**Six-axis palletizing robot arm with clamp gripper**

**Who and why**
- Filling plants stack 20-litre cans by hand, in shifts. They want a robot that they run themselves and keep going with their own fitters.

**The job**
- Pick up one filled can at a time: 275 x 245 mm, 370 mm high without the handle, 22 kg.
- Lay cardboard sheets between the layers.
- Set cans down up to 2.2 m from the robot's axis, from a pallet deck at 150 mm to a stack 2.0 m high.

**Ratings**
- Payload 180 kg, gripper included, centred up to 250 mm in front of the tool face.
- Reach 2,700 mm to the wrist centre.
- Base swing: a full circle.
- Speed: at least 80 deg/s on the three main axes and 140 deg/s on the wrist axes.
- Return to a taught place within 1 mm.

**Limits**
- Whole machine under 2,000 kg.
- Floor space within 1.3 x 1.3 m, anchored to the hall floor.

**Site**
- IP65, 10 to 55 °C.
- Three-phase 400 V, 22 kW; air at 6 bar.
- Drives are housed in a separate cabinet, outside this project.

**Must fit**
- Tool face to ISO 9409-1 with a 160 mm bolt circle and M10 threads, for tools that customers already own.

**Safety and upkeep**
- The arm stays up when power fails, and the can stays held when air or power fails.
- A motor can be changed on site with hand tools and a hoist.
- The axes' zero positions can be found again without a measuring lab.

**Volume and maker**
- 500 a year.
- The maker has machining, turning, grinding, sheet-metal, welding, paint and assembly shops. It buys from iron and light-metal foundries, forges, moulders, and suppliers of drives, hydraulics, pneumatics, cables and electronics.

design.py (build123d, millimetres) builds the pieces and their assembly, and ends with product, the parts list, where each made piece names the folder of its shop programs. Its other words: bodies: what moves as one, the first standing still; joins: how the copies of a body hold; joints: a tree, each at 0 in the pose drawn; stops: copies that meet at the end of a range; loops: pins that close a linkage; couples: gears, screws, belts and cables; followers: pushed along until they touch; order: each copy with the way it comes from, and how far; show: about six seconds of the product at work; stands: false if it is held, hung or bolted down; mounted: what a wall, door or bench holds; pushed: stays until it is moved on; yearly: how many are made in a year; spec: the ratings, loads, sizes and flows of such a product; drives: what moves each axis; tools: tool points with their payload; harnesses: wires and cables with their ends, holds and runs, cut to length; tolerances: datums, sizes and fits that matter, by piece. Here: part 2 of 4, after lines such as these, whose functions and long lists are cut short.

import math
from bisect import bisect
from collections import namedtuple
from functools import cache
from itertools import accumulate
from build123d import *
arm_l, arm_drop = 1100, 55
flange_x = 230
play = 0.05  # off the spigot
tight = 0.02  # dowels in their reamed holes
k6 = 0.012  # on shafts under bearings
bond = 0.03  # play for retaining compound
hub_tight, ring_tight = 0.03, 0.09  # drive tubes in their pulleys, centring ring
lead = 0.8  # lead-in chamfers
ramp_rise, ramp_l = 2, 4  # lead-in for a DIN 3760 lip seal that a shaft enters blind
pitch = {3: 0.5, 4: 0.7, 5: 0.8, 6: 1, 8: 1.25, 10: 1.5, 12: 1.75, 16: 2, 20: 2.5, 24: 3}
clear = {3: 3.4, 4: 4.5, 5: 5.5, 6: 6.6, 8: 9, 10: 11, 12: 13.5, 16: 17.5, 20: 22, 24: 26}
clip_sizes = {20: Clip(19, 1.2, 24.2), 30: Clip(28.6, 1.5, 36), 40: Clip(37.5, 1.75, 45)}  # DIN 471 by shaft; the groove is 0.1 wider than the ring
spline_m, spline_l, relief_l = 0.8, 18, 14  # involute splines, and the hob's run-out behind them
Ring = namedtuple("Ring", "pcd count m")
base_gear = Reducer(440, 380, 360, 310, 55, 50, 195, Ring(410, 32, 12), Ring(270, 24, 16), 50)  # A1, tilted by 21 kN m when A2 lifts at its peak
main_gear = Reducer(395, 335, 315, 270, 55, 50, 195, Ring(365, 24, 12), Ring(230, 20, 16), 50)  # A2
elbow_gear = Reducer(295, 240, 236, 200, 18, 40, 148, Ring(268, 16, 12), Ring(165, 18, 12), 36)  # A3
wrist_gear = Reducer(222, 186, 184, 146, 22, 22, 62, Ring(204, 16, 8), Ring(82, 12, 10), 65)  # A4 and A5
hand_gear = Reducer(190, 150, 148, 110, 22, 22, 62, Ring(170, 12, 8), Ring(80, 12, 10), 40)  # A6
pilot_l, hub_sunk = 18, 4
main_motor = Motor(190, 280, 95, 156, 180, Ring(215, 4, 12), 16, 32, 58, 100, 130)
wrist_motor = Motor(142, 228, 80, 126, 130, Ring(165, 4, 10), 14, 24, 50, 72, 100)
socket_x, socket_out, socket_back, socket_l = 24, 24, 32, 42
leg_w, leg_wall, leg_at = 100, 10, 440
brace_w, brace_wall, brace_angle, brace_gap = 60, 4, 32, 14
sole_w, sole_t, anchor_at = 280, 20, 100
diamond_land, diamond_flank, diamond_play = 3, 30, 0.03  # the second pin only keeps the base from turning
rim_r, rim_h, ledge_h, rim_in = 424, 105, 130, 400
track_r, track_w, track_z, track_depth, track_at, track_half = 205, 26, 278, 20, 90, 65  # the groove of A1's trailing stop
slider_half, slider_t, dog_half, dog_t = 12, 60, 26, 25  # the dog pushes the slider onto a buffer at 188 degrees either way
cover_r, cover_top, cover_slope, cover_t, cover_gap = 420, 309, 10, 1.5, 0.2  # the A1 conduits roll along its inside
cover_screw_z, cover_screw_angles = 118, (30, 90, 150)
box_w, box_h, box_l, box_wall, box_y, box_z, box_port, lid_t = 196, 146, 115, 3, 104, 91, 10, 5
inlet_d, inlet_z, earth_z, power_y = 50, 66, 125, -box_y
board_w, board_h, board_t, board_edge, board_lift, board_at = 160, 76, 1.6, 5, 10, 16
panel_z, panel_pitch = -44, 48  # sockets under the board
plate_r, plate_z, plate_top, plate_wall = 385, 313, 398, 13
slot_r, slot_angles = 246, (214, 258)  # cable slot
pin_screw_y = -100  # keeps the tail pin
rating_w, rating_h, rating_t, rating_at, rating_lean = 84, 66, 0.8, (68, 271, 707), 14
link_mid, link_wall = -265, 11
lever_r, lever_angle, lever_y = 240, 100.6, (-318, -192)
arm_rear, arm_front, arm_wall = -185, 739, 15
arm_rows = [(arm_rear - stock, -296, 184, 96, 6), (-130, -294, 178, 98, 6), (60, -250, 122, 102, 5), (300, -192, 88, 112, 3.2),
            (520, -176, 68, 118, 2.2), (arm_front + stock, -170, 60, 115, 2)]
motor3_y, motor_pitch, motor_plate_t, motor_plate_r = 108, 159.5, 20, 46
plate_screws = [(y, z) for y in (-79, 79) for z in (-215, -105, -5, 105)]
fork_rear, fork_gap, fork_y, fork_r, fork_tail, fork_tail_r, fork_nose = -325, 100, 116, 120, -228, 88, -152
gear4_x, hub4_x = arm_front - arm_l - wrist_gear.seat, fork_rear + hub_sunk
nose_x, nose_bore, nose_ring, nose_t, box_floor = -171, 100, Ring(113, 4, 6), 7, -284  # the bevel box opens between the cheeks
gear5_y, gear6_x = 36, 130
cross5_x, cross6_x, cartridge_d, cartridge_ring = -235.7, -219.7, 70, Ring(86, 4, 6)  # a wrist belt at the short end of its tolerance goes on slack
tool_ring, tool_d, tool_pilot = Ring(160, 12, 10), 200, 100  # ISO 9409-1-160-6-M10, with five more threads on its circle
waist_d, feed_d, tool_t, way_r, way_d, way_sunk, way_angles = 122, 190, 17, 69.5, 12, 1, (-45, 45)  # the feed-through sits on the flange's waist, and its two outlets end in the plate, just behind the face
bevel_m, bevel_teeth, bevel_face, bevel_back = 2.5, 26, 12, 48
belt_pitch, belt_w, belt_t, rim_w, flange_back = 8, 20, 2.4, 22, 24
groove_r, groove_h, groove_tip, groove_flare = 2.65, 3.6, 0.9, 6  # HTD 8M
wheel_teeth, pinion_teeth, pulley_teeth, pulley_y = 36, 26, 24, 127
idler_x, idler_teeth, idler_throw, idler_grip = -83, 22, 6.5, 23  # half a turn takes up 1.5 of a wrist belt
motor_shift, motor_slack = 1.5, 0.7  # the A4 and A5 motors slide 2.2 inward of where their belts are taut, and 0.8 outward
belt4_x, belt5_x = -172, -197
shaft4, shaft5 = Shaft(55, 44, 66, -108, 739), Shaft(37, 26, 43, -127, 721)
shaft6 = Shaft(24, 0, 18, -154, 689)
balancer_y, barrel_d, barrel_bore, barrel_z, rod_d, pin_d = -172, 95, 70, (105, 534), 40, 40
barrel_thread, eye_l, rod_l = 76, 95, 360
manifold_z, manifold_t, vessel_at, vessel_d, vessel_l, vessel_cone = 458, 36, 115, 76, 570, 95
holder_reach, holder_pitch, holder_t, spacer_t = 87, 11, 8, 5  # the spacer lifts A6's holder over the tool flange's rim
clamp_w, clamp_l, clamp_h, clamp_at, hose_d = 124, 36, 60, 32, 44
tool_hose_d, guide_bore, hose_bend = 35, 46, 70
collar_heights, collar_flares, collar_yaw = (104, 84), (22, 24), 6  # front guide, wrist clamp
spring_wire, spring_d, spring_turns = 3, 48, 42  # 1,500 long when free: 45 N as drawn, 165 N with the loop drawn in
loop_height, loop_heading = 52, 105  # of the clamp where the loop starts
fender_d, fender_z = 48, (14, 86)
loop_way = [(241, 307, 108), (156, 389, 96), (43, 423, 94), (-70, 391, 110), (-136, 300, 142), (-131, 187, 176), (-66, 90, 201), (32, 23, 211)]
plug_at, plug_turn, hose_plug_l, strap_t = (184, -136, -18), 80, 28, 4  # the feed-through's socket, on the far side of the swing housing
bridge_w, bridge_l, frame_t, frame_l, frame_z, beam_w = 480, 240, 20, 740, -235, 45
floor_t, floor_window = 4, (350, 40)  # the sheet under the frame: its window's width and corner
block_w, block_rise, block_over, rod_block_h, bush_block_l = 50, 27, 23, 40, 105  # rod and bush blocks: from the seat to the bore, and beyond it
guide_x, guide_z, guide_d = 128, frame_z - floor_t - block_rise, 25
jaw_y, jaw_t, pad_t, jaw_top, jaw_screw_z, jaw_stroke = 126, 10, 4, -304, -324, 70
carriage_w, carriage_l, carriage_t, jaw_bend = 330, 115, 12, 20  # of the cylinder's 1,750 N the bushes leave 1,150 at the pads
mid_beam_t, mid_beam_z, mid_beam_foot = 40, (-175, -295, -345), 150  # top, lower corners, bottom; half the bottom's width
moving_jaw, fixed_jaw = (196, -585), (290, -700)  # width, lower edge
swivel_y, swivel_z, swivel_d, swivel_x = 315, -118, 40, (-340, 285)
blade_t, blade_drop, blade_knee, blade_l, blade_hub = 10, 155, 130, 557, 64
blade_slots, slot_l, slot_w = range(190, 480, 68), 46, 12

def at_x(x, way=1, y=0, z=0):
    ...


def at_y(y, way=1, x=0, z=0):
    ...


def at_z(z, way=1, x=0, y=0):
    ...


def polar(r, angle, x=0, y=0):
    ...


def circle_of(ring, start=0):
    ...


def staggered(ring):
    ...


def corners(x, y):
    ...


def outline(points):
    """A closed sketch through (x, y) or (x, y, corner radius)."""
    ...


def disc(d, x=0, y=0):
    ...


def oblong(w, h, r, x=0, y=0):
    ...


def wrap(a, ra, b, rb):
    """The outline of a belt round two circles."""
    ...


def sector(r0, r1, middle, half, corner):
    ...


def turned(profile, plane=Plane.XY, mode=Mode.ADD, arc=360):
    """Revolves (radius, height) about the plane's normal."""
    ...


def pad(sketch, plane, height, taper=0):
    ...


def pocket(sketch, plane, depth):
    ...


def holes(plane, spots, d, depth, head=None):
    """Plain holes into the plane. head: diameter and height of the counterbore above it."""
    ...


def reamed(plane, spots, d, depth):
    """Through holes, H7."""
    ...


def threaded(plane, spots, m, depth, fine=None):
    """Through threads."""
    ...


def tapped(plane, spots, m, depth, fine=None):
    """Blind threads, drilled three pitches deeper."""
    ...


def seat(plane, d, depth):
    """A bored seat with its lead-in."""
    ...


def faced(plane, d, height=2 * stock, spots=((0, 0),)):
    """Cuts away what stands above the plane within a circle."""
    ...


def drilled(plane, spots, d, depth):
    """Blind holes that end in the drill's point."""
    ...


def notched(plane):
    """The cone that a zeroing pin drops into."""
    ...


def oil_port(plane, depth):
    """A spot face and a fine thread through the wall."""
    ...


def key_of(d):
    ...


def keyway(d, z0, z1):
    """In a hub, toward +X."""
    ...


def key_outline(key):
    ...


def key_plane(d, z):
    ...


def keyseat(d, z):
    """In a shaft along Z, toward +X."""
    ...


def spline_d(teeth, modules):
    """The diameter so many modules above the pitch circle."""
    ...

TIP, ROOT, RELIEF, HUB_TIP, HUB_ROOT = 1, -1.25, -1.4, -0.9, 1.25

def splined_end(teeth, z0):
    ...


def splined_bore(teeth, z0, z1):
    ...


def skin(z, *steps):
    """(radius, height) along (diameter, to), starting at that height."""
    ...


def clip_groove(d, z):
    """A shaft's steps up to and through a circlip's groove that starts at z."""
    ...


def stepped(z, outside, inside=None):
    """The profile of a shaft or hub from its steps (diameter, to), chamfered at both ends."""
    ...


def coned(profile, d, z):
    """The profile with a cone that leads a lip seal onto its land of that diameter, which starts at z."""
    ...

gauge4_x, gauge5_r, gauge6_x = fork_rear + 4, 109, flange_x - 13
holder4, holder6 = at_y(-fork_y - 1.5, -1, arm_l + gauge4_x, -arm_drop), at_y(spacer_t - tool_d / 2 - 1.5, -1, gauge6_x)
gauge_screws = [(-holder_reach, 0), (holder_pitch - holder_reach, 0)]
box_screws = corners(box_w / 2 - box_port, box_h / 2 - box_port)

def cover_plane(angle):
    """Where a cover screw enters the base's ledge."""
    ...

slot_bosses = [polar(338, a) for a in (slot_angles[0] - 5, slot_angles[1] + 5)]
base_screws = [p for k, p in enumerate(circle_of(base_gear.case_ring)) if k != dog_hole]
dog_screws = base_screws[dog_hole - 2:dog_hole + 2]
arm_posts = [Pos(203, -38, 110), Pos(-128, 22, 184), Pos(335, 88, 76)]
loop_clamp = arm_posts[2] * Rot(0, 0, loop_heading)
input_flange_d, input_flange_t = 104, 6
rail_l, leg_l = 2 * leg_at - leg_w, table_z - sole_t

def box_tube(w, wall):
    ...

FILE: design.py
def make_leg():
    with BuildPart() as p:
        pad(box_tube(leg_w, leg_wall), Plane.XY, leg_l)
    return p.part


def make_rail():
    with BuildPart() as p:
        pad(box_tube(leg_w, leg_wall), Plane.XY, rail_l)
    return p.part


brace_top = brace_gap + brace_w / 2 / math.cos(math.radians(brace_angle))
brace_l = (rail_l / 2 - brace_top) / math.sin(math.radians(brace_angle))


def make_brace():
    with BuildPart() as p:
        pad(box_tube(brace_w, brace_wall), at_z(-100), brace_l + 200)
        split(bisect_by=Plane.XY.rotated((0, brace_angle, 0)))
        split(bisect_by=Plane(Pos(0, 0, brace_l) * Rot(0, brace_angle - 90, 0)), keep=Keep.BOTTOM)
    return p.part


def make_sole():
    with BuildPart() as p:
        pad(oblong(sole_w, sole_w, 20), Plane.XY, sole_t)
        holes(at_z(sole_t), corners(anchor_at, anchor_at), clear[20], sole_t)
    return p.part


# ---------------------------------------------------------------- Covers and boxes
# Boxes, lids, covers, cartridges, flanges, motors and reducers are bedded in liquid gasket, which isn't drawn

def make_base_cover():
    run, thick = (cover_top - rim_h) / math.cos(math.radians(cover_slope)), polar(cover_t, cover_slope)
    low, top = (cover_r, rim_h), polar(run, 90 + cover_slope, cover_r, rim_h)
    with BuildPart() as p:
        turned([low, (low[0] + thick[0], low[1] + thick[1]), (top[0] + thick[0], top[1] + thick[1]), top], Plane.XY.rotated((0, 0, cover_gap)), arc=180 - 2 * cover_gap)
        for angle in cover_screw_angles:
            holes(cover_plane(angle).offset(3), [(0, 0)], 7, 6)
    return p.part


slot_cover_t, slot_cover_r = 6, (318, 362)


def make_slot_cover():
    with BuildPart() as p:
        turned([(slot_cover_r[0], 0), (slot_cover_r[1], 0), (slot_cover_r[1], slot_cover_t), (slot_cover_r[0], slot_cover_t)],
               Plane.XY.rotated((0, 0, slot_angles[0] - 8)), arc=slot_angles[1] - slot_angles[0] + 16)
        turned([(350, 0), (plate_r, 0), (plate_r, slot_cover_t), (350, slot_cover_t)], Plane.XY.rotated((0, 0, slot_angles[0] - 4)), arc=slot_angles[1] - slot_angles[0] + 8)
        turned([(300, 0), (364, 0), (364, slot_cover_t), (300, slot_cover_t)], Plane.XY.rotated((0, 0, slot_angles[0])), Mode.SUBTRACT, slot_angles[1] - slot_angles[0])
        fillet(p.edges().filter_by(Axis.Z), 6)
        holes(at_z(slot_cover_t), slot_bosses, clear[8], slot_cover_t)
    return p.part


def make_stop_slider():
    with BuildPart() as p:
        pad(sector(track_r - track_w / 2 + 0.4, track_r + track_w / 2 - 0.4, 0, slider_half, 3), Plane.XY, slider_t)
    return p.part


def make_stop_dog():
    with BuildPart() as p:
        pad(sector(base_gear.body_d / 2 + 3, base_gear.flange_d / 2 + 4, 180 - track_at, dog_half, 3), Plane.XY, dog_t)
        holes(at_z(dog_t), [*dog_screws, polar(track_r, 180 - track_at)], clear[12], dog_t)
    return p.part


def make_gauge_holder():
    with BuildPart() as p:
        pad(wrap(gauge_screws[0], 7, (0, 0), 7), Plane.XY, holder_t)
        holes(at_z(holder_t), gauge_screws, clear[5], holder_t)
        threaded(at_z(holder_t), [(0, 0)], 8, holder_t)
    return p.part


def make_gauge_spacer():
    with BuildPart() as p:
        pad(wrap(gauge_screws[0], 7, gauge_screws[1], 7), Plane.XY, spacer_t)
        holes(at_z(spacer_t), gauge_screws, clear[5], spacer_t)
    return p.part


def make_rating_plate():
    with BuildPart() as p:
        pad(oblong(rating_w, rating_h, 3), Plane.XY, rating_t)
    return p.part


def box_section():
    with BuildSketch() as s:
        RectangleRounded(box_w, box_h, box_port)
        with BuildSketch(mode=Mode.SUBTRACT) as room:
            Rectangle(box_w - 2 * box_wall, box_h - 3.2 * box_port)
            Rectangle(box_w - 3.2 * box_port, box_h - 2 * box_wall)
            fillet(room.vertices(), 4)
        with Locations(*box_screws):
            Circle(4, mode=Mode.SUBTRACT)
    return s.sketch


def make_box():
    with BuildPart() as p:
        pad(box_section(), Plane.XY, box_l)
    return p.part


board_screws = [(x, y) for x in (board_edge - board_w / 2, 0, board_w / 2 - board_edge) for y in (board_edge - board_h / 2, board_h / 2 - board_edge)]
power_window, power_screws = (112, 36), corners(65, 16)  # heavy-duty bulkhead housing, size 24B
panel_spots = [(k * panel_pitch, panel_z) for k in (-1, 0, 1)]
panel_d = 20


def make_lid(data):
    with BuildPart() as p:
        pad(oblong(box_w, box_h, box_port), Plane.XY, lid_t)
        holes(at_z(lid_t), box_screws, clear[6], lid_t)
        if data:
            holes(at_z(lid_t), panel_spots, panel_d + 0.4, lid_t)
            holes(at_z(lid_t, 1, 0, board_at), board_screws, 4.2, lid_t)
        else:
            pocket(oblong(*power_window, 3), at_z(lid_t), lid_t)
            threaded(at_z(lid_t), power_screws, 4, lid_t)
    return p.part


def make_power_lid():
    return make_lid(False)


def make_data_lid():
    return make_lid(True)


def make_resolver_board():
    with BuildPart() as p:
        pad(outline(corners(board_w / 2, board_h / 2)), Plane.XY, board_t)
        holes(at_z(board_t), board_screws, 3.2, board_t)
    return p.part


# ---------------------------------------------------------------- Wrist drive

motor_rows = [-arm_drop + k * motor_pitch for k in (1, -1, 0)]  # A4, A5, A6


motor_seats = [-arm_drop + k * (motor_pitch - motor_slack) for k in (1, -1, 0)]


def make_motor_plate():
    x, z0, z1, half, n = arm_rows[0]
    top = at_z(motor_plate_t)
    with BuildPart() as p:
        pad(oblong(2 * half - 2, z1 - z0 - 4, motor_plate_r, 0, -(z0 + z1) / 2), Plane.XY, motor_plate_t)
        for z, shift, m in zip(motor_seats, (motor_shift, motor_shift, 0), (8, 8, 10)):
            seat(at_z(motor_plate_t, 1, 0, -z), wrist_motor.pilot_d + 2 * shift, motor_plate_t)
            threaded(at_z(motor_plate_t, 1, 0, -z), staggered(wrist_motor.ring), m, motor_plate_t)
        holes(top.offset(-9), [(y, -z) for y, z in plate_screws], clear[8], motor_plate_t - 9, (15, 9))
        way = arm_rear - belt5_x + 3  # for the A5 belt
        faced(at_z(way, -1, 0, arm_drop + motor_pitch / 2), 100, way, [(0, -22), (0, 22)])
    return p.part


def tip_r(teeth):
    return round(teeth * belt_pitch / math.tau - 0.69, 2)


def idler_at():
    return idler_x, tip_r(pulley_teeth) - tip_r(idler_teeth) + idler_throw


def grooves(teeth, plane):
    """Belt grooves from the plane down to the flange."""
    r, centre = tip_r(teeth), tip_r(teeth) - groove_h + groove_r
    groove = wrap((centre, 0), groove_r, (centre + 4, 0), groove_r + polar(4, groove_flare)[1])
    with BuildSketch(mode=Mode.PRIVATE) as wheel:
        Circle(r)
        with PolarLocations(0, teeth):
            add(groove, mode=Mode.SUBTRACT)
        fillet([v for v in wheel.vertices() if Vector(v).length > r - 0.1], groove_tip)
    pocket(disc(2 * r + 2) - wheel.sketch, plane, rim_w)


# The teeth lie from Z 0 to rim_w, then the flange, then the hub. hub, bores: (diameter, to); drive: a keyed bore or a shaft; screw: its size and place
Pulley = namedtuple("Pulley", "teeth hub bores drive screw")


def socket_for(shaft, belt_x, clear_d):
    """The bores of a pulley that a drive tube is pressed into: the splines take its torque, the seat its tilt."""
    z = shaft.start - belt_x + 1
    return [(clear_d, z), (spline_d(shaft.teeth, HUB_TIP), z + spline_l + relief_l), (shaft.d, z + spline_l + relief_l + 20)]


pulley_sizes = {"A4 pulley": Pulley(wheel_teeth, [(72, 83), (65 + k6, 117)], [(72 + bond, 17), (66, 19), *socket_for(shaft4, belt4_x, 56)], shaft4, None),
                "A5 pulley": Pulley(wheel_teeth, [(56, 30), (50 + k6, 42), (49, 88), (42.5, 123)], socket_for(shaft5, belt5_x, 40), shaft5, None),
                "A4 motor pulley": Pulley(pinion_teeth, [(46, 49)], [(24, 49)], 24, (6, 36)), "A5 motor pulley": Pulley(pinion_teeth, [], [(24, flange_back)], 24, (4, rim_w / 2)),
                "Wrist pulley": Pulley(pulley_teeth, [], [(20 + play, flange_back)], 20, (4, rim_w / 2))}


def pulley_profile(name):
    size = pulley_sizes[name]
    return stepped(0, [(2 * tip_r(size.teeth), rim_w), (2 * tip_r(size.teeth) + 8, flange_back), *size.hub], size.bores)


def make_pulley(name):
    size = pulley_sizes[name]
    length = size.bores[-1][1]
    with BuildPart() as p:
        turned(pulley_profile(name))
        grooves(size.teeth, at_z(0, -1).rotated((0, 0, 90)))
        if size.screw:
            m, z = size.screw
            r = size.hub[0][0] / 2 if z > rim_w else tip_r(size.teeth) - 2
            keyway(size.drive, 0, length)
            threaded(at_y(r, 1, 0, z), [(0, 0)], m, r - size.drive / 2 + 1)
        else:
            splined_bore(size.drive.teeth, size.bores[-3][1], size.bores[-2][1])
    return p.part


def make_a4_pulley():
    return make_pulley("A4 pulley")


def make_a5_pulley():
    return make_pulley("A5 pulley")


def make_a4_motor_pulley():
    return make_pulley("A4 motor pulley")


def make_a5_motor_pulley():
    return make_pulley("A5 motor pulley")


def make_wrist_pulley():
    return make_pulley("Wrist pulley")


def make_belt(teeth_a, teeth_b, centres):
    # The belt's back, without its teeth
    a, b = tip_r(teeth_a), tip_r(teeth_b)
    with BuildPart() as p:
        pad(wrap((0, 0), a + belt_t, (centres, 0), b + belt_t) - wrap((0, 0), a, (centres, 0), b), Plane.XY, belt_w)
    return p.part


bevel_key, pulley_key = bevel_back - 12, pulley_y + rim_w / 2
shaft6_key = shaft6.start + 13


def spline_steps(teeth, z):
    """A splined end that starts at z, and its relief."""
    return [(spline_d(teeth, TIP), z + spline_l), (spline_d(teeth, RELIEF), z + spline_l + relief_l)]


def make_drive_shaft(size):
    """The tubes are splined at both ends, the inner shaft is keyed at the motor."""
    d, bore, teeth, start, end = size
    r, tip, neck = (d + (hub_tight if bore else -bond)) / 2, spline_d(teeth, TIP) / 2, spline_l + relief_l
    eased = max(tip, r - lead)
    splined = [(tip - lead, 0), (tip, lead), *skin(0, *spline_steps(teeth, 0))[1:], (eased, neck), (r, neck + r - eased)]
    with BuildPart() as p:
        turned([(bore / 2, start), *((x, start + z) for x, z in (splined if bore else [(r - lead, 0), (r, lead)])), *((x, end - z) for x, z in splined[::-1]), (bore / 2, end)])
        splined_end(teeth, end - spline_l)
        if bore:
            splined_end(teeth, start)
        else:
            keyseat(d, shaft6_key)
    return p.part


def make_a4_shaft():
    return make_drive_shaft(shaft4)


def make_a5_shaft():
    return make_drive_shaft(shaft5)


def make_a6_shaft():
    return make_drive_shaft(shaft6)


sleeve_l = 2 * spline_l + relief_l + 1


def make_spline_sleeve(shaft, d):
    with BuildPart() as p:
        turned(stepped(0, [(d, sleeve_l)], [(spline_d(shaft.teeth, HUB_TIP), sleeve_l)]))
        splined_bore(shaft.teeth, 0, sleeve_l)
    return p.part


def make_a5_sleeve():
    return make_spline_sleeve(shaft5, 42.5)


def make_a6_sleeve():
    return make_spline_sleeve(shaft6, shaft6.d)


coupling_x, coupling_l, coupling_screw = -200, 72, 18


def make_coupling():
    with BuildPart() as p:
        turned(stepped(0, [(38, coupling_l)], [(wrist_motor.shaft_d, coupling_l)]))
        keyway(wrist_motor.shaft_d, 0, coupling_l)
        threaded(at_y(19, 1, 0, coupling_screw), [(0, 0)], 6, 8)
    return p.part


bevel_toe = bevel_back - 25
gear_clip, tube_clip = bevel_toe + 1.9 - clip_sizes[20].t, cross5_x - bevel_toe - 2
cartridge_top, cartridge_bearings = fork_y + 7, (bevel_back + 1, fork_y - 5)
stub5_x, stub6_x = shaft5.end + 1 - arm_l, shaft6.end + 1 - arm_l
bearing5_x, bearing6_x = cross5_x - bevel_back - 22, cross6_x + bevel_back + 1
land5_d, land5_x, seal5_x = 42, stub5_x + spline_l + relief_l + ramp_l, gear4_x + 56  # the stubs' hardened and ground lands: diameter, start, and the seal's lip
land6_d, land6_x, seal6_x = 17 - k6, stub6_x + spline_l + relief_l, stub5_x + 12


def make_a5_stub():
    """Carries the A5 tube's mitre gear; a bearing 6803 and a seal in its mouth carry the A6 stub."""
    with BuildPart() as p:
        turned(coned(stepped(stub5_x, [*spline_steps(shaft5.teeth, stub5_x), (land5_d, bearing5_x - 3), (36, bearing5_x), *clip_groove(30 + k6, tube_clip), (30 + k6, tube_clip + 4.5)],
                             [(26 + bond, seal6_x), (18, tube_clip + 4.5)]), land5_d, land5_x))
        splined_end(shaft5.teeth, stub5_x)
        keyseat(30, cross5_x - bevel_key)
    return p.part


def make_a6_stub():
    collar = cross6_x + bevel_toe + 2
    with BuildPart() as p:
        turned(coned(stepped(stub6_x, [*spline_steps(shaft6.teeth, stub6_x), (land6_d, collar - 6), (25, collar), (20 + k6, bearing6_x + 12)]), land6_d, land6_x))
        splined_end(shaft6.teeth, stub6_x)
        keyseat(20, cross6_x + bevel_key)
    return p.part


def make_nose_lid():
    face, rim, top, spigot, b = nose_x - 6, nose_x + nose_t, bearing6_x + 18, (nose_bore - 0.02) / 2, (42 + bond) / 2  # bearing 6004
    with BuildPart() as p:
        turned([(25, face), (spigot - lead, face), (spigot, face + lead), (spigot, nose_x), (62, nose_x), (62, rim - 0.5), (61.5, rim), (32, rim), (26, top), (0, top),
                (0, top - 4), (18, top - 4), (18, bearing6_x + 12), (b, bearing6_x + 12), (b, bearing6_x + lead), (b + lead, bearing6_x), (25, bearing6_x)])
        holes(at_z(rim), staggered(nose_ring), clear[6], nose_t)
    return p.part


def make_cross_shaft():
    """Two circlips keep the mitre gear, its shim and both bearings against the cartridge's shoulders."""
    with BuildPart() as p:
        turned(stepped(gear_clip - 2.7, [*clip_groove(20 + k6, gear_clip), *clip_groove(20 + k6, cartridge_top), (20 + k6, pulley_y + 24)]))
        keyseat(20, bevel_key)
        keyseat(20, pulley_key)
    return p.part


shaft_seal_y = cartridge_bearings[1] - 9
upper_bores = [(35, cartridge_bearings[1]), (42 + bond, cartridge_top)]  # a seal 20 x 35 x 7, and a bearing 6004 on its dry side


def make_cartridge():
    low = cartridge_bearings[0]
    with BuildPart() as p:
        turned(stepped(low, [(cartridge_d - 0.02, fork_y), (100, cartridge_top)], [(42 + bond, low + 12), (35, low + 14), (30, shaft_seal_y), *upper_bores]))
        holes(at_z(cartridge_top), circle_of(cartridge_ring), clear[6], 7)
    return p.part


def make_input_flange():
    """Its spigot centres the A5 reducer in the fork."""
    with BuildPart() as p:
        turned(stepped(gear5_y + wrist_gear.length - hub_sunk, [(wrist_gear.input_d - 0.02, fork_y - input_flange_t), (input_flange_d, fork_y), (56, cartridge_top)],
                       [(30, shaft_seal_y), *upper_bores]))
        holes(at_z(fork_y), staggered(wrist_gear.hub_ring), clear[10], input_flange_t)
    return p.part


input5_key = gear5_y + 30


def make_a5_input_shaft():
    with BuildPart() as p:
        turned(stepped(gear5_y + 3, [(20 + k6, pulley_y + 24)]))
        keyseat(20, input5_key)
        keyseat(20, pulley_key)
    return p.part


tool_back = gear6_x + hand_gear.length
tool_pin, *tool_screws = circle_of(tool_ring, 90)


def make_tool_flange():
    r, hub, pilot, back, waist, plate = tool_d / 2, hand_gear.hub_d / 2, tool_pilot / 2, tool_back - hub_sunk, (waist_d + ring_tight) / 2, flange_x - tool_t
    with BuildPart() as p:
        turned([(0, tool_back), (hub, tool_back), (hub, back + lead), (hub + lead, back), (waist - lead, back), (waist, back + lead), (waist, plate), (r - 0.5, plate), (r, plate + 0.5),
                (r, flange_x - 2), (r - 2, flange_x), (pilot + lead, flange_x), (pilot, flange_x - lead), (pilot, flange_x - 20), (0, flange_x - 20)])
        holes(at_z(flange_x - 20), staggered(hand_gear.hub_ring), clear[10], 18)
        threaded(at_z(flange_x), tool_screws, 10, tool_t)
        reamed(at_z(flange_x), [tool_pin], 10 - tight, tool_t)
        holes(at_z(flange_x), [polar(way_r, a - 90) for a in way_angles], way_d + 0.5, tool_t)
        notched(at_x(-r, -1, 0, gauge6_x))
    return p.part


# ---------------------------------------------------------------- Counterbalance
# Nitrogen at 67 bar, then oil to 75 bar with the link arm upright. With it level the rod side holds 128 bar (160 in a fast move)
# and gives 7,700 N m. In no pose, loaded or empty, is A2 left with more than 4,600 of its 5,400 N m to hold.

thread_l, cone_l, cone_h = 18, 6, 1.6  # 15 degrees lead the seals into the bore
vessel_spots = [(0, vessel_at), (-vessel_at, 0)]
port_z, manifold_r = manifold_t - 12, vessel_at + 26
fixture_holes = [(-62, 62), (24, 72), (-72, -24)]


def make_barrel():
    r, b, t, (z0, z1) = barrel_d / 2, barrel_bore / 2, barrel_thread / 2, barrel_z
    mouth = [(r, 0), (t, 0), (t, thread_l), (t + 0.3, thread_l), (t + 0.3, thread_l + 4), (b + cone_h, thread_l + 4), (b, thread_l + 4 + cone_l)]
    with BuildPart() as p:
        turned([*((x, z1 - z) for x, z in mouth), *((x, z0 + z) for x, z in mouth[::-1])])
        holes(at_y(r, 1, 0, manifold_z + port_z), [(0, 0)], 8, 20)  # the piston goes in from the foot, and stops short of the ports
        holes(at_x(-r, -1, 0, manifold_z + port_z), [(0, 0)], 8, 20)
    return p.part


def plug_profile():
    """The end of a cap that screws into the barrel: relief, thread, and a spigot with its O-ring groove."""
    r, t, b = barrel_d / 2, barrel_thread / 2, barrel_bore / 2 - 0.05
    return [(r - 1, -10), (r, -9), (r, 0), (t - 1.5, 0), (t - 1.5, 5), (t, 5), (t, thread_l - 1.5), (t - 1.5, thread_l), (b, thread_l), (b, 32), (32.6, 32), (32.6, 36), (b, 36), (b, 39), (b - 1, 40)]


spanner_holes, breather_at = [(-38, 0), (38, 0)], (0, 28)


def make_cylinder_foot():
    with BuildPart() as p:
        turned([(0, -45), (13.5, -45), (15, -43.5), (15, -15), (13.5, -15), (13.5, -10), *plug_profile(), (0, 40)])
        drilled(at_z(-10, -1), spanner_holes, 6, 6)
        tapped(at_z(-10, -1), [breather_at], 6, 8)
        holes(at_z(0, -1), [breather_at], 6 - pitch[6], 40)  # vents and drains the room behind the piston
    return p.part


wiper_z, bush_z, rod_seal_z = -10, -3, 24


def make_gland():
    bores = skin(wiper_z, (50, bush_z), (44, bush_z + 20), (rod_d + 0.4, rod_seal_z), (50, rod_seal_z + 9), (rod_d + 0.4, 40))  # ISO 6195 B wiper, bush, ISO 5597 seal
    with BuildPart() as p:
        turned([*plug_profile(), *bores[:0:-1], (25, wiper_z + lead), (25 + lead, wiper_z)])
        drilled(at_z(-10, -1), spanner_holes, 6, 6)
    return p.part


piston_l, piston_thread, guide_rings, guide_ring_w, piston_seal_z = 50, 36, (4, 36), 9.7, 20


def make_piston():
    """The rod's thread ends blind, so that no oil passes it."""
    r, core = barrel_bore / 2 - 0.3, piston_l - piston_thread
    groove = lambda floor, z, w: [(r, z), (floor, z), (floor, z + w), (r, z + w)]
    with BuildPart() as p:
        turned([(0, 0), (r - 1, 0), (r, 1), *groove(33.5, guide_rings[0], guide_ring_w), *groove(30, piston_seal_z, 9), *groove(33.5, guide_rings[1], guide_ring_w),
                (r, piston_l - 1), (r - 1, piston_l), (15, piston_l), (15, core), (15.3, core), (15.3, core - 4), (14, core - 4), (14, core - 5), (0, core - 5)])
        drilled(at_z(0, -1), [(-23, 0), (23, 0)], 6, 6)
    return p.part


def make_piston_rod():
    end = [(0, -34), (13.5, -34), (15, -32.5), (15, -5), (13.5, -5), (13.5, 0), (rod_d / 2 - 1, 0), (rod_d / 2, 3)]
    with BuildPart() as p:
        turned(end + [(r, rod_l - z) for r, z in end[::-1]])
    return p.part


tail_pin_l, lever_pin_l, pin_groove_r = 105, 174, 18.75


def make_pin(length, screw_z, *clips):
    """A slip fit in the casting and in the rod end's 40 H7; a set screw keeps it, and a thread in the head draws it."""
    r = (pin_d - bond) / 2
    rings = [p for a, b in ((screw_z - 6.5, screw_z + 6.5), *clips) for p in ((r, a), (pin_groove_r, a), (pin_groove_r, b), (r, b))]
    with BuildPart() as p:
        turned([(0, -8), (25, -8), (26, -7), (26, 0), (r, 0), *rings, (r, length - 3), (r - 1, length), (0, length)])
        tapped(at_z(-8, -1), [(0, 0)], 10, 14)
    return p.part


def make_tail_pin():
    return make_pin(tail_pin_l, pin_screw_y - balancer_y + 20)

def make_lever_pin():
    return make_pin(lever_pin_l, link_mid - lever_y[0], (lever_pin_l - 7.8, lever_pin_l - 5.8))  # DIN 471


def make_manifold():
    reach, side = manifold_r, 62
    with BuildPart() as p:
        pad(outline([(side, -side, 40), (side, 30, 20), (24, reach, 8), (-24, reach, 8), (-reach, 24, 8), (-reach, -24, 8), (-30, -side, 20)]), Plane.XY, manifold_t)
        holes(at_z(manifold_t), [(0, 0)], barrel_d + 0.2, manifold_t)
        holes(at_z(manifold_t), fixture_holes, clear[6], manifold_t)
        for plane in (at_y(reach, 1, 0, port_z), at_x(-reach, -1, 0, port_z)):
            holes(plane, [(0, 0)], 8, reach - 40)
            tapped(plane, [(0, 0)], 12, 14, 1.5)
        tapped(at_z(0, -1), [(x, -y) for x, y in vessel_spots], 20, 18, 1.5)
    return p.part


# ---------------------------------------------------------------- Gripper

side_x, end_y, mid_y = bridge_w / 2, (frame_l - beam_w) / 2, jaw_y + jaw_t
bridge_screws = [(y, -frame_t / 2) for y in (-90, -30, 30, 90)]
end_screws = [(-11, 11), (11, -11)]
mid_screws = [(mid_y + mid_beam_t / 2, z) for z in (-190, -220)]
frame_screws = [*bridge_screws, *mid_screws, *((way * end_y + y, frame_z + beam_w / 2 + z) for way in (1, -1) for y, z in end_screws)]
swivel_ring = Ring(84, 4, 6)
valve_x, valve_screws = 165, [(0, -88), (0, 88)]
guide_y = (beam_w / 2 - end_y, mid_y)
cylinder_screws = corners(28.25, 28.25)  # ISO 21287, bore 63
jaw_screws = [(x, jaw_screw_z + z) for x in (-75, 0, 75) for z in (-9, 9)]
carriage_z = guide_z - block_rise
rod_block_screws, bush_block_screws = [(-15, 0), (15, 0)], corners(22, 40)
rod_blocks, bush_blocks = [(-guide_x, -end_y), (guide_x, -end_y), (0, beam_w / 2 - mid_y - bush_block_l)], [(way * guide_x, -mid_y - bush_block_l / 2) for way in (-1, 1)]
hanger_screws = [(x + dx, y) for x, y in rod_blocks[:2] for dx, dy in rod_block_screws]
pull_screws = [(dx, rod_blocks[2][1]) for dx, dy in rod_block_screws]
block_screws = [(x + dx, y + dy) for x, y in bush_blocks for dx, dy in bush_block_screws]
flange_screws, jaw_edge = [(x, -mid_y - 44) for x in (-72, -24, 24, 72)], -mid_y - bush_block_l
floor_screw_y = (-250, -80, 90)
floor_screws = [(way * (side_x + frame_t / 2), y) for way in (-1, 1) for y in floor_screw_y]
bridge_pin, *bridge_bolts = circle_of(tool_ring, 180)


def make_bridge():
    with BuildPart() as p:
        pad(outline(corners(side_x, bridge_l / 2)), at_z(0, -1), frame_t)
        seat(Plane.XY, tool_pilot - play - ring_tight, 6)
        holes(Plane.XY, bridge_bolts, clear[10], frame_t)
        holes(Plane.XY, tool_ways, way_d + 2, frame_t)
        reamed(Plane.XY, [bridge_pin], 10 + play, frame_t)
        threaded(at_z(0, 1, valve_x), valve_screws, 6, frame_t)
        for way in (1, -1):
            tapped(at_x(way * side_x, way), [(y, way * z) for y, z in bridge_screws], 8, 22)
    return p.part


def make_centring_ring():
    r = (tool_pilot - play) / 2
    with BuildPart() as p:
        turned([(40, 0), (r - lead, 0), (r, lead), (r, 13 - lead), (r - lead, 13), (40, 13)])
    return p.part


def make_side_plate():
    half = [(frame_l / 2, frame_z, 4), (frame_l / 2, -62, 10), (260, -62, 10), (245, mid_beam_z[0], 10), (135, mid_beam_z[0], 10), (bridge_l / 2, 0, 4)]
    top = at_z(frame_t)
    with BuildPart() as p:
        pad(outline(half + [(-y, z, r) for y, z, r in half[::-1]]), Plane.XY, frame_t)
        pocket(oblong(150, 110, 20, 0, -105), top, frame_t)
        holes(top, frame_screws, clear[8], frame_t)
        tapped(at_y(frame_z, -1, 0, frame_t / 2), [(y, 0) for y in floor_screw_y], 6, 14)
        for y in (-swivel_y, swivel_y):
            reamed(top, [(y, swivel_z)], swivel_d + 4, frame_t)
            holes(at_z(frame_t, 1, y, swivel_z), circle_of(swivel_ring, 45), clear[6], frame_t)
    return p.part


def make_end_beam():
    with BuildPart() as p:
        Box(bridge_w, beam_w, beam_w)
        for way in (1, -1):
            tapped(at_x(way * side_x, way), [(y, way * z) for y, z in end_screws], 8, 22)
        holes(at_z(beam_w / 2), [(x, 0) for x, y in hanger_screws], clear[8], beam_w)
    return p.part


def make_floor_sheet():
    x, (w, r) = side_x + frame_t, floor_window
    half = [(x, -frame_l / 2, 4), (x, jaw_y, 4), (w / 2, jaw_y, 4), (w / 2, guide_y[0], r)]
    with BuildPart() as p:
        pad(outline(half + [(-x, y, r) for x, y, r in half[::-1]]), Plane.XY, floor_t)
        holes(at_z(floor_t), hanger_screws, clear[8], floor_t)
        holes(at_z(floor_t), floor_screws, clear[6], floor_t)
    return p.part


def make_mid_beam():
    top, corner, bottom = mid_beam_z
    half = [(side_x, top), (side_x, corner), (mid_beam_foot, bottom)]
    with BuildPart() as p:
        pad(outline(half + [(-x, z) for x, z in half[::-1]]), Plane.XY, mid_beam_t)
        tapped(at_z(mid_beam_t), jaw_screws, 8, 18)
        front = at_z(mid_beam_t, 1, 0, guide_z)
        holes(front, [(0, 0)], 22, mid_beam_t)
        holes(front, cylinder_screws, clear[8], mid_beam_t)
        holes(front, [(-guide_x, 0), (guide_x, 0)], clear[10], mid_beam_t)
        for way in (1, -1):
            tapped(at_x(way * side_x, way, 0, mid_beam_t / 2), [(z, 0) for y, z in mid_screws], 8, 22)
    return p.part


def make_carriage():
    with BuildPart() as p:
        pad(oblong(carriage_w, carriage_l, 8, 0, bush_blocks[0][1]), Plane.XY, carriage_t)
        holes(at_z(carriage_t), block_screws, clear[6], carriage_t)
        holes(at_z(carriage_t), pull_screws, clear[8], carriage_t)
        threaded(at_z(carriage_t), flange_screws, 8, carriage_t)
    return p.part


def make_rod_block():
    with BuildPart() as p:
        pad(outline(corners(block_w / 2, beam_w / 2)), Plane.XY, rod_block_h)
        holes(at_y(beam_w / 2, 1, 0, block_rise), [(0, 0)], clear[10], beam_w)
        tapped(at_z(0, -1), rod_block_screws, 8, 20)
    return p.part


def make_bush_block():
    with BuildPart() as p:
        pad(outline(corners(block_w / 2 + 5, bush_block_l / 2)), Plane.XY, block_rise + block_over)
        reamed(at_y(bush_block_l / 2, 1, 0, block_rise), [(0, 0)], 32, bush_block_l)
        tapped(at_z(0, -1), bush_block_screws, 6, 15)
    return p.part


def make_guide_rod():
    length = guide_y[1] - guide_y[0]
    with BuildPart() as p:
        pad(disc(guide_d), Plane.XY, length)
        tapped(at_z(0, -1), [(0, 0)], 10, 22)
        tapped(at_z(length), [(0, 0)], 10, 22)
    return p.part


def make_fixed_jaw():
    width, low = fixed_jaw
    with BuildPart() as p:
        pad(oblong(width, jaw_top - low, 12, 0, (jaw_top + low) / 2), Plane.XY, jaw_t)
        holes(at_z(jaw_t), jaw_screws, clear[8], jaw_t)
    return p.part


def make_moving_jaw():
    """Bent from plate; its flange is screwed under the carriage."""
    (width, low), top = moving_jaw, carriage_z - carriage_t
    with BuildPart() as p:
        pad(outline([(jaw_edge, top), (-jaw_y, top, jaw_bend + jaw_t), (-jaw_y, low), (-mid_y, low), (-mid_y, top - jaw_t, jaw_bend), (jaw_edge, top - jaw_t)]), at_x(-width / 2), width)
        fillet(p.edges().filter_by(Axis.Y).group_by(Axis.Z)[0] + p.edges().filter_by(Axis.Z).group_by(Axis.Y)[0], 12)
        holes(at_z(top), flange_screws + pull_screws, clear[8], jaw_t)
    return p.part


def make_jaw_pad():
    with BuildPart() as p:
        pad(oblong(moving_jaw[0], 190, 12, 0, moving_jaw[1] + 95), Plane.XY, pad_t)
    return p.part


blade_screws, holder_screws = [(-10, 0), (10, 0)], [(blade_l - 32, -blade_drop), (blade_l - 12, -blade_drop)]
swivel_key, swivel_screw = -side_x + 50, 108


def make_swivel_shaft():
    with BuildPart() as p:
        pad(disc(swivel_d - play), at_z(swivel_x[0]), swivel_x[1] - swivel_x[0])
        tapped(at_z(swivel_x[0], -1), blade_screws, 8, 18)
        tapped(at_z(swivel_x[1]), blade_screws, 8, 18)
        keyseat(swivel_d, swivel_key)
    return p.part


def make_sheet_arm():
    """A swan neck from the shaft, then a slotted leg that tapers to the cup."""
    knee, lean = (blade_knee, -blade_drop), -math.degrees(math.atan2(blade_drop, blade_knee))
    with BuildPart() as p:
        pad(outline([polar(24, lean - 90), (knee[0] - 12, knee[1] - 19, 50), (blade_l, knee[1] - 15, 6), (blade_l, knee[1] + 15, 6), (knee[0] + 14, knee[1] + 19, 40), polar(24, lean + 90)]), Plane.XY, blade_t)
        pad(disc(blade_hub), Plane.XY, blade_t)
        for x in blade_slots:
            pocket(wrap((x - (slot_l - slot_w) / 2, knee[1]), slot_w / 2, (x + (slot_l - slot_w) / 2, knee[1]), slot_w / 2), at_z(blade_t), blade_t)
        for r in (58, 124):
            pocket(wrap(polar(r, lean), 9, polar(r + 36, lean), 9), at_z(blade_t), blade_t)
        holes(at_z(blade_t), blade_screws, clear[8], blade_t)
        threaded(at_z(blade_t), holder_screws, 6, blade_t)
    return p.part


def make_arm_hub():
    with BuildPart() as p:
        pad(disc(blade_hub), Plane.XY, blade_t)
        holes(at_z(blade_t), blade_screws, clear[8], blade_t)
    return p.part


# ---------------------------------------------------------------- Bought parts

@cache
def make_screw(standard):
    kind, size = standard.split()
    m, length = map(int, size[1:].split("x"))
    with BuildPart() as p:
        shank = [(0, -length), (m / 2 - 0.5, -length), (m / 2, 0.5 - length), (m / 2, 0)]
        if kind == "ISO4017":
            turned([*shank, (0, 0)])
            with BuildSketch():
                RegularPolygon(0.75 * m, 6, major_radius=False)
            extrude(amount=0.625 * m)
        elif kind == "ISO4026":
            turned([*shank, (0, 0)])
            with BuildSketch():
                RegularPolygon(m / 4, 6, major_radius=False)
            extrude(amount=-m / 2, mode=Mode.SUBTRACT)
        else:
            r, h, top = (5.25, 3.3, 2.8) if kind == "ISO7380" else ({3: 2.75, 4: 3.5, 5: 4.25, 6: 5, 8: 6.5, 10: 8}.get(m, 0.75 * m), m, 0.08 * m)
            turned([*shank, (r, 0), (r, h - top), (r - top, h), (0, h)])
            with BuildSketch(Plane.XY.offset(h)):
                RegularPolygon(m * (0.33 if kind == "ISO7380" else 0.41), 6, major_radius=False)
            extrude(amount=-0.55 * h, mode=Mode.SUBTRACT)
    return p.part


def make_round(profile):
    with BuildPart() as p:
        turned(profile)
    return p.part


def make_sleeve(bore, d, length):
    return make_round([(bore / 2, 0), (d / 2, 0), (d / 2, length), (bore / 2, length)])


def make_dowel(d, length):
    return make_round([(0, 0), (0.4 * d, 0), (d / 2, 0.1 * d), (d / 2, length - 0.1 * d), (0.4 * d, length), (0, length)])


def make_diamond_pin(d, length):
    """Its upper half is relieved to two lands, which locate along Y only."""
    r, half, slope = (d - diamond_play) / 2, diamond_land / 2, math.tan(math.radians(diamond_flank))
    tip = math.sqrt(r ** 2 - half ** 2) + half / slope
    with BuildPart() as p:
        add(make_dowel(d, length))
        pocket(disc(d + 2) - (disc(2 * r) & outline([(tip * slope, 0), (0, tip), (-tip * slope, 0), (0, -tip)])), at_z(length), length / 2)
    return p.part


def make_circlip(d):
    groove, t, outer = clip_sizes[d]
    with BuildPart() as p:
        turned([(groove / 2, 0), (outer / 2, 0), (outer / 2, t), (groove / 2, t)], arc=335)
    return p.part


def make_key(d):
    with BuildPart() as p:
        pad(key_outline(key_of(d)), Plane.XY, key_of(d).h)
    return p.part


def make_bearing(bore, d, width):
    """Inner and outer ring of a sealed ball bearing."""
    r, track = bore / 2 + 0.16 * (d - bore), 0.1 * (d - bore)
    race = lambda gap: [(r + gap, 0), (r + gap, width / 2 - track - gap), (r + track + 2 * gap, width / 2), (r + gap, width / 2 + track + gap), (r + gap, width)]
    return make_round([(bore / 2, 0), *race(0), (bore / 2, width)]), make_round([(d / 2, 0), *race(0.05), (d / 2, width)])


def make_o_ring(d, cord):
    with BuildPart() as p:
        Torus(d / 2, cord / 2)
    return p.part


def is_flat(gear):
    return gear in (wrist_gear, hand_gear)


def gear_levels(gear):
    """Where the carrier starts, where the case ends, and the width of a main bearing."""
    return (4, gear.length - 7, 14) if is_flat(gear) else ({base_gear: 46, main_gear: 24, elbow_gear: 4}[gear], gear.length - 10, 28)


def gear_ring(gear, ring):
    return staggered(ring) if is_flat(gear) else circle_of(ring)


def case_screws(gear):
    return [p for p in base_screws if p not in dog_screws] if gear is base_gear else gear_ring(gear, gear.case_ring)


def gear_ports(gear):
    """Where oil is filled and drained; A1 drains by its centre plug."""
    if gear is elbow_gear:
        return [Plane(Rot(0, 0, a + 180 / gear.case_ring.count) * at_x(gear.flange_d / 2 - 1, 1, 0, gear.seat + gear.flange_t / 2).location) for a in (90, 180)]
    return [] if is_flat(gear) else [at_z(0, -1, 0, y) for y in (-124, 124)[:1 if gear is base_gear else 2]]


def port_depth(gear):
    return (gear.flange_d - gear.hub_d) / 2 - 10 if gear is elbow_gear else gear_levels(gear)[0]


def make_reducer_case(gear):
    start, end, w = gear_levels(gear)
    body, pilot, flange, race = gear.body_d / 2, (gear.pilot_d - play) / 2, gear.flange_d / 2, gear.hub_d / 2 + 10
    top, motor_side = gear.seat + gear.flange_t, main_gear.body_d / 2
    back = {hand_gear: [(race, 3.5), (24, 3.5), (24, 0), (pilot, 0)], wrist_gear: [(race, 3.5), (44, 3.5), (44, 10), (34, 10), (34, 8), (40, 8), (40, 0), (pilot, 0)],
            elbow_gear: [(race, 3.5), (22, 3.5), (22, 0), (26, 0), (26, -8), (32, -8), (32, 0), (pilot, 0)]}.get(gear) or [
        (race, start - 2), (31, start - 2), (31, 5), (main_motor.pilot_d / 2, 5), (main_motor.pilot_d / 2, 0), (motor_side, 0), (motor_side, gear.seat - pilot_l), (pilot, gear.seat - pilot_l)]
    with BuildPart() as p:
        turned([*back, (pilot, gear.seat), (flange, gear.seat), (flange, top), (body, top), (body, end), (race, end)])
        holes(at_z(top), gear_ring(gear, gear.case_ring), clear[gear.case_ring.m], gear.flange_t)
        if not is_flat(gear):
            holes(at_z(top), case_screws(gear), 20, 13)
        if gear in (base_gear, main_gear):
            holes(at_z(0, -1), staggered(main_motor.ring), 12, 20)
        for plane in gear_ports(gear):
            oil_port(plane, port_depth(gear))
    return p.part


def make_reducer_carrier(gear):
    start, end, w = gear_levels(gear)
    hub, bore = (gear.hub_d - play) / 2, gear.input_d / 2 + 0.02
    inside = ([(bore + lead, gear.length), (bore, gear.length - lead), (bore, 36.05), (bore + 3, 36.05), (bore + 3, 13.95), (bore, 13.95), (bore, 11), (bore + 13, 11), (bore + 13, start)]
              if is_flat(gear) else [(gear.input_d / 2 + 1, gear.length), (gear.input_d / 2 + 1, gear.length - 18), (bore + 0.03, gear.length - 18), (bore + 0.03, start)])
    with BuildPart() as p:
        turned([(hub - 6, start), (hub - 6, start + w), (hub + 9, start + w), (hub + 9, end - 8 - w), (hub - 6, end - 8 - w), (hub - 6, end - 8), (hub, end - 8),
                (hub, gear.length - lead), (hub - lead, gear.length), *inside])
        holes(at_z(gear.length), gear_ring(gear, gear.hub_ring), gear.hub_ring.m, 1.8 * gear.hub_ring.m + 1)
    return p.part


def make_main_bearing(gear):
    return make_sleeve(gear.hub_d - 11.9, gear.hub_d + 20, gear_levels(gear)[2] - 0.1)


def make_lip_seal(bore, d, width):
    b, r = bore / 2, d / 2
    return make_round([(b - 0.6, 1), (b, 0), (b + 1.5, 0), (b + 2, width - 2), (r - 1.5, width - 2), (r - 1.5, 0), (r, 0), (r, width), (b + 0.3, width)])


def make_piston_seal():
    """A U-cup whose lips look toward +Z."""
    return make_round([(30, 0), (34.8, 0), (35.4, 7), (34.4, 8), (32.5, 4), (30.6, 8), (29.7, 7)])


def make_screw_plug(d, length):
    with BuildPart() as p:
        turned(stepped(-length, [(d, 0), (d + 6, 4)]))
        with BuildSketch(at_z(4)):
            RegularPolygon(d / 4, 6, major_radius=False)
        extrude(amount=-7, mode=Mode.SUBTRACT)
    return p.part


input_screw_z = 78  # a screw on a sealing washer draws the gear onto the motor's shaft end


def make_input_gear(gear, length, seal_z=None):
    """From the motor's flange to the spur gears on the reducer's cranks."""
    r, b = gear.input_d / 2, main_motor.shaft_d / 2 + k6
    land = [(14, seal_z - 20), (19, seal_z - 12), (19, seal_z + 2), (14, seal_z + 6)] if seal_z else []
    with BuildPart() as p:
        turned([(b, 7), (24, 7), (24, 66), (14, 74), *land, (14, length - 26), (r, length - 22), (r, length), (8.5, length), (8.5, input_screw_z), (5.5, input_screw_z),
                (5.5, main_motor.shaft_l), (b, main_motor.shaft_l)])
        keyway(main_motor.shaft_d, 7, 58)
    return p.part


def make_eccentric(gear, splined=False):
    r, end = gear.input_d / 2 - 0.03, gear.length - hub_sunk - 1
    with BuildPart() as p:
        turned(stepped(0, [(2 * r, 14), (2 * r + 6, 36), (2 * r, end)], [(spline_d(shaft4.teeth, HUB_TIP), 24), (55, end)] if splined else [(20 + play, end)]))
        if splined:
            splined_bore(shaft4.teeth, 0, 24)
        else:
            keyway(20, 0, end)
    return p.part


def socket_at(motor, k):
    """The mouth of a motor's power (0) or resolver (1) socket; both look toward the flange."""
    return ((-socket_x, socket_x)[k], motor.square / 2 + socket_out, socket_back + socket_l - motor.length)


def make_stator(motor):
    half, front, bore = motor.square / 2, motor.length - motor.rear_l, motor.rotor_d / 2 + 0.8
    octagon = lambda a, b: outline([(*p, 5) for k in range(4) for p in (polar(math.hypot(a, b), 90 * k + s * math.degrees(math.atan2(b, a))) for s in (-1, 1))])
    with BuildPart() as p:
        pad(oblong(motor.square - 6, motor.square - 6, 14), at_z(-motor.flange_t, -1), front - motor.flange_t)
        for k in range(4):
            pocket(Rot(0, 0, 90 * k) * oblong(60, 60, 12, *polar(motor.ring.pcd / 2 + 22, 45)), at_z(-motor.flange_t), front)
        pad(oblong(motor.square, motor.square, 14), at_z(0, -1), motor.flange_t)
        pad(disc(motor.pilot_d - play), Plane.XY, 4)
        pad(octagon(motor.rear_af / 2, motor.rear_af / 4.6), at_z(-front, -1), motor.rear_l - 6)
        pad(disc(motor.rear_af / 4), at_z(6 - motor.length, -1), 6)
        for k in (0, 1):
            x, y, z = socket_at(motor, k)
            pad(oblong(28, 28, 5, x, socket_l - z), at_y(motor.rear_af / 2 - 8), y + 22 - motor.rear_af / 2)
            pad(disc(24, x, y), at_z(z - socket_l), socket_l)
        shaft = motor.shaft_d / 2 + 0.05
        turned([(0, 4), (shaft + 3, 4), (shaft + 3, -29.9), (bore, -29.9), (bore, -30.1 - motor.rotor_l), (shaft, -30.1 - motor.rotor_l), (shaft, -front), (bore + 6, -front),
                (bore + 6, -front - 36), (28, -front - 36), (28, 14 - motor.length), (0, 14 - motor.length)], mode=Mode.SUBTRACT)
        holes(Plane.XY, circle_of(motor.ring, 45), clear[motor.ring.m], motor.flange_t)
    return p.part


def make_rotor(motor):
    key = key_of(motor.shaft_d)._replace(length=45 if motor is main_motor else 40)
    with BuildPart() as p:
        turned(stepped(18 - motor.length, [(motor.shaft_d, -30 - motor.rotor_l), (motor.rotor_d, -30), (motor.shaft_d + 6, 5), (motor.shaft_d + k6, motor.shaft_l)]))
        pad(key_outline(key), key_plane(motor.shaft_d, motor.shaft_l - 3 - key.length / 2), key.h)
        if motor is main_motor:
            holes(at_z(motor.shaft_l), [(0, 0)], 10, 24)
    return p.part


def make_bevel(bore):
    """A mitre gear; its apex is the origin."""
    bore, cone = bore + k6 + bond, bevel_m * bevel_teeth / math.sqrt(2)
    toe, cos = 1 - bevel_face / cone, math.sqrt(0.5)
    on_cone = lambda f, rise: (f * (cone + rise) * cos, f * (cone - rise) * cos)
    flank = [(-1.3, 0.86), (-0.5, 0.84), (0, 0.73), (0.5, 0.56), (1, 0.32)]  # height and half width, in modules
    tooth = lambda f: Wire.make_polygon([(on_cone(f, h * bevel_m)[0], f * w * bevel_m, on_cone(f, h * bevel_m)[1]) for h, w in flank + [(h, -w) for h, w in flank[::-1]]])
    root = -1.25 * bevel_m
    with BuildPart() as p:
        turned([(bore / 2, bevel_toe + 2), (on_cone(toe, root)[0] - 1, bevel_toe + 2), on_cone(toe - 0.01, root), on_cone(1.01, root), (21, 42), (21, bevel_back - 2),
                (bore / 2 + 3.4, bevel_back), (bore / 2, bevel_back)])
        with PolarLocations(0, bevel_teeth):
            add(Solid.make_loft([tooth(toe), tooth(1)], True))
        keyway(bore, 0, bevel_back)
    return p.part


def make_cap(bore, d):
    r = bore / 2
    barbs = [p for z in (-2, -6.5) for p in ((r, z), (r + 0.6, z), (r + 0.6, z - 2), (r, z - 3.5))]
    return make_round([(0, 5), (d / 2, 5, 3), (d / 2, 0), (r, 0), *barbs, (r - 5, -10), (r - 5, 1), (0, 1)])


def make_buffer(d, length, m):
    return make_round([(0, -1.5 * m), (m / 2, -1.5 * m), (m / 2, 0), (d / 2, 0), (d / 2, length, 5), (0, length)])


def make_idler():
    """Turning its hub about the screw pushes the wheel against the belt. Wheel and hub are drawn as one"""
    top = pulley_y + rim_w - fork_y
    with BuildPart() as p:
        pad(disc(36), Plane.XY, top)
        pad(disc(2 * tip_r(idler_teeth), 0, -idler_throw), at_z(top - rim_w), rim_w)
        holes(at_z(idler_grip), [(0, 0)], clear[8], idler_grip, (15, top - idler_grip))
    return p.part


def make_rod_end():
    with BuildPart() as p:
        pad(disc(84), at_x(-16), 32)
        turned([(0, 28), (16, 28), (19.5, 45), (19.5, eye_l), (15, eye_l), (15, eye_l - 38), (0, eye_l - 38)])
        pad(disc(50), at_x(-19.9), 39.8)
        holes(at_x(20), [(0, 0)], pin_d + 0.02, 40)
    return p.part


def make_accumulator():
    """The cone is the cap over its gas valve."""
    r = vessel_d / 2
    return make_round([(0, -16), (10, -16), (10, 0), (20, 0), (20, 24), (r, 24, 14), (r, vessel_l - vessel_cone, 60), (8, vessel_l, 4), (0, vessel_l)])


def make_fitting(d, length):
    """Gauge or charging valve on an M12 stud."""
    return make_round([(0, -10), (6, -10), (6, 0), (9, 0), (9, 8), (d / 2, 8), (d / 2, length, 2), (0, length)])


def make_gauge_cartridge(m, length):
    """Its pin is drawn back, as its spring holds it."""
    stem = [(m - 2, -12), (m, 0)] if length > 12 else [(m, 0)]
    return make_round(stepped(-length, [*stem, (1.6 * m, 1.8 * m)]))


def make_breather():
    return make_round(stepped(-6, [(6, 0), (10, 7)]))


entry_screws, entry_t = corners(29, 20), 8


def make_cable_entry():
    # Two halves that close an insert round each cable, drawn as one
    with BuildPart() as p:
        pad(oblong(72, 60, 6), Plane.XY, entry_t)
        pad(disc(inlet_d - 0.4), at_z(0, -1), 30)
        holes(at_z(entry_t), [(0, 0)], hose_d, entry_t + 30)
        holes(at_z(entry_t), entry_screws, clear[5], entry_t)
    return p.part


def make_hose_clamp(nut=False):
    # Two halves that the screw draws onto the conduits, drawn as one
    with BuildPart() as p:
        pad(outline([(-clamp_w / 2, 0), (clamp_w / 2, 0), (clamp_w / 2, clamp_h, 22), (-clamp_w / 2, clamp_h, 22)]), at_y(clamp_l / 2, -1), clamp_l)
        holes(at_y(-clamp_l / 2, -1), [(way * clamp_at, clamp_h / 2) for way in (1, -1)], hose_d, clamp_l)
        holes(at_z(clamp_h - 14), [(0, 0)], clear[10], clamp_h, (10 if nut else 17, 14))
    return p.part


def make_collar(height, flare, bore=guide_bore):
    """A guide or clamp whose throat is curved on the hose's least radius, to the angle flare at each mouth."""
    # It is hinged and closes round the hose, and is drawn as one ring
    a = math.radians(flare)
    half, apex = round(hose_bend * math.sin(a) + 3), bore / 2 + hose_bend - hose_bend / math.cos(a)
    mouth = apex + half * math.tan(a)
    with BuildPart() as p:
        turned([(0, -16), (6, -16), (6, 0), (10, 0), (10, height - mouth - 2), (0, height - mouth - 2)])
        turned([(mouth, -half), (mouth + 7, -half, 3), (mouth + 7, half, 3), (mouth, half), (apex, 0, hose_bend)], at_x(0, 1, 0, height))
    return p.part


def make_loop_guide():
    """A waisted fender that keeps the loop out of the link arm's way."""
    r, (low, top) = fender_d / 2, fender_z
    return make_round([(0, -16), (6, -16), (6, 0), (10, 0), (10, low), (r, low, 3), (r, low + 8), (r - 12, (low + top) / 2, 40), (r, top - 8), (r, top, 5), (0, top)])


ring_z = (tool_back - hub_sunk, flange_x - tool_t)
ring_track = [(78, ring_z[0]), (78, ring_z[0] + 8), (82, ring_z[0] + 8), (82, ring_z[1] - 8), (78, ring_z[1] - 8)]
hose_socket = Plane(plug_at, (1, 0, 0), (0, *polar(-1, plug_turn)))
tool_ways = [polar(way_r, a) for a in way_angles]
outlet_spots = [polar(way_r, a - 90) for a in way_angles]  # the same, seen from the feed-through


def make_feed_rotor():
    """Its air outlet and its socket end in the tool flange's plate, which turns it by them."""
    with BuildPart() as p:
        turned([(waist_d / 2, ring_z[0]), *ring_track, (78, ring_z[1]), (waist_d / 2, ring_z[1])])
        for a in way_angles:
            turned(stepped(ring_z[1] - 1, [(way_d, flange_x - way_sunk)]), at_z(0, 1, *polar(way_r, a - 90)))
        tapped(at_z(flange_x - way_sunk), outlet_spots, 8, 10, 1)
    return p.part


def make_outlet_extension():
    """Screwed into an outlet, it reaches through the gripper's bridge."""
    return make_round(stepped(-8, [(8, 0), (way_d, way_sunk + frame_t + 12)]))


def make_feed_stator():
    """A strap over the gauge holder keeps it from turning."""
    r, over = feed_d / 2, holder6.offset(spacer_t + holder_t)
    track = [(x + 0.05, z + dz) for (x, z), dz in zip(ring_track, (0, -0.05, -0.05, 0.05, 0.05))]
    face = [tuple(hose_socket.from_local_coords((0, way * 23)))[1:] for way in (-1, 1)]
    with BuildPart() as p:
        turned([*track, (track[-1][0], ring_z[1] - 0.6), (r, ring_z[1] - 0.6), (r, ring_z[0], 2)], at_x(0))
        pad(outline([(-100, -22), *face, (face[1][0], 22, 26), (-100, 22)]), at_x(plug_at[0] - 23), 46)
        pad(oblong(16, 44, 1, -96), at_x(ring_z[0] + 3), 16)
        pocket(oblong(200, 16, 1), over, spacer_t + holder_t + 0.5)
        pad(wrap(gauge_screws[0], 7, (-45, 0), 7), over, strap_t)
        holes(over.offset(strap_t), gauge_screws, clear[5], strap_t)
        holes(hose_socket, [(0, 0)], 32, 12)
    return p.part


def make_hose_plug():
    return make_round(stepped(-10, [(32, 0), (44, 14), (40, hose_plug_l)]))


def make_return_spring():
    """It lies round the hose's loop; one closed end grips the loop clamp's spigot, the other bears in the front guide's mouth."""
    start, end = loop_clamp * Pos(19.6, 0, loop_height), arm_posts[0] * Rot(0, 0, -collar_yaw) * Pos(-30.6, 0, collar_heights[0])
    loop, steps = Spline(start.position, *loop_way, end.position, tangents=[Plane(start).x_dir, Plane(end).x_dir]), 8
    closed = (spring_wire + 0.4) / loop.length
    pitches = [closed, *[(1 - 2 * closed) / spring_turns] * spring_turns, closed]
    places = [min(u, 1) for u in accumulate((rise / steps for rise in pitches for _ in range(steps)), initial=0)]
    with BuildPart() as p:
        with BuildLine():
            coil = Spline(*(Plane(loop @ u, (loop % u).cross(Vector(0, 0, 1)), loop % u).from_local_coords(polar(spring_d / 2, 360 * k / steps)) for k, u in enumerate(places)))
        with BuildSketch(Plane(coil @ 0, z_dir=coil % 0)):
            Circle(spring_wire / 2)
        sweep(path=Wire([coil.trim(k / len(pitches), (k + 1) / len(pitches)) for k in range(len(pitches))]), is_frenet=True)
    return p.part


def make_loop_clamp():
    with BuildPart() as p:
        turned([(0, -16), (6, -16), (6, 0), (10, 0), (10, loop_height - 22), (0, loop_height - 22)])
        turned(stepped(-14, [(spring_d + 4, 18), (spring_d - spring_wire, 24)], [(tool_hose_d, 24)]), at_x(0, 1, 0, loop_height))
    return p.part


def make_power_socket():
    with BuildPart() as p:
        pad(oblong(140, 44, 5), Plane.XY, 5)
        pad(oblong(120, 43, 6), Plane.XY, 29)
        pocket(oblong(112, 35, 3), at_z(29), 18)
        pad(oblong(power_window[0] - 2, power_window[1] - 2, 3), at_z(0, -1), 14)
        holes(at_z(5), power_screws, clear[4], 5)
    return p.part


def make_panel_socket(d):
    return make_round([(0, -16), (panel_d / 2, -16), (panel_d / 2, 0), (14, 0), (14, 4), (d / 2, 4), (d / 2, 22), (d / 2 - 2, 22), (d / 2 - 2, 10), (0, 10)])


def make_panel_nut():
    with BuildPart() as p:
        with BuildSketch():
            RegularPolygon(12, 6, major_radius=False)
            Circle(panel_d / 2, mode=Mode.SUBTRACT)
        extrude(amount=4)
    return p.part


cylinder_l, cylinder_stroke, cylinder_tip = 130, 80, rod_blocks[2][1] + beam_w / 2 - mid_y - mid_beam_t


def make_cylinder():
    with BuildPart() as p:
        pad(oblong(76, 76, 8), Plane.XY, cylinder_l)
        turned([(0, 0), (8.05, 0), (8.05, 18), (31.5, 18), (31.5, 34 + cylinder_stroke), (0, 34 + cylinder_stroke)], mode=Mode.SUBTRACT)
        holes(at_z(0, -1), cylinder_screws, 8, 17)
    return p.part


def make_cylinder_rod():
    tip, piston = cylinder_tip, 18 + jaw_stroke
    return make_round([(0, tip + 22), (5, tip + 22), (5, tip), (8, tip), (8, piston), (31.45, piston), (31.45, piston + 16), (0, piston + 16)])


def make_swivel_drive():
    with BuildPart() as p:
        turned([(27.05, 0), (52, 0, 4), (52, 40), (46, 40), (46, 56), (52, 56), (52, 100, 4), (27.05, 100), (27.05, 80.05), (34.05, 80.05), (34.05, 19.95), (27.05, 19.95)])
        holes(at_z(0, -1), circle_of(swivel_ring, 45), 6, 13)
    return p.part
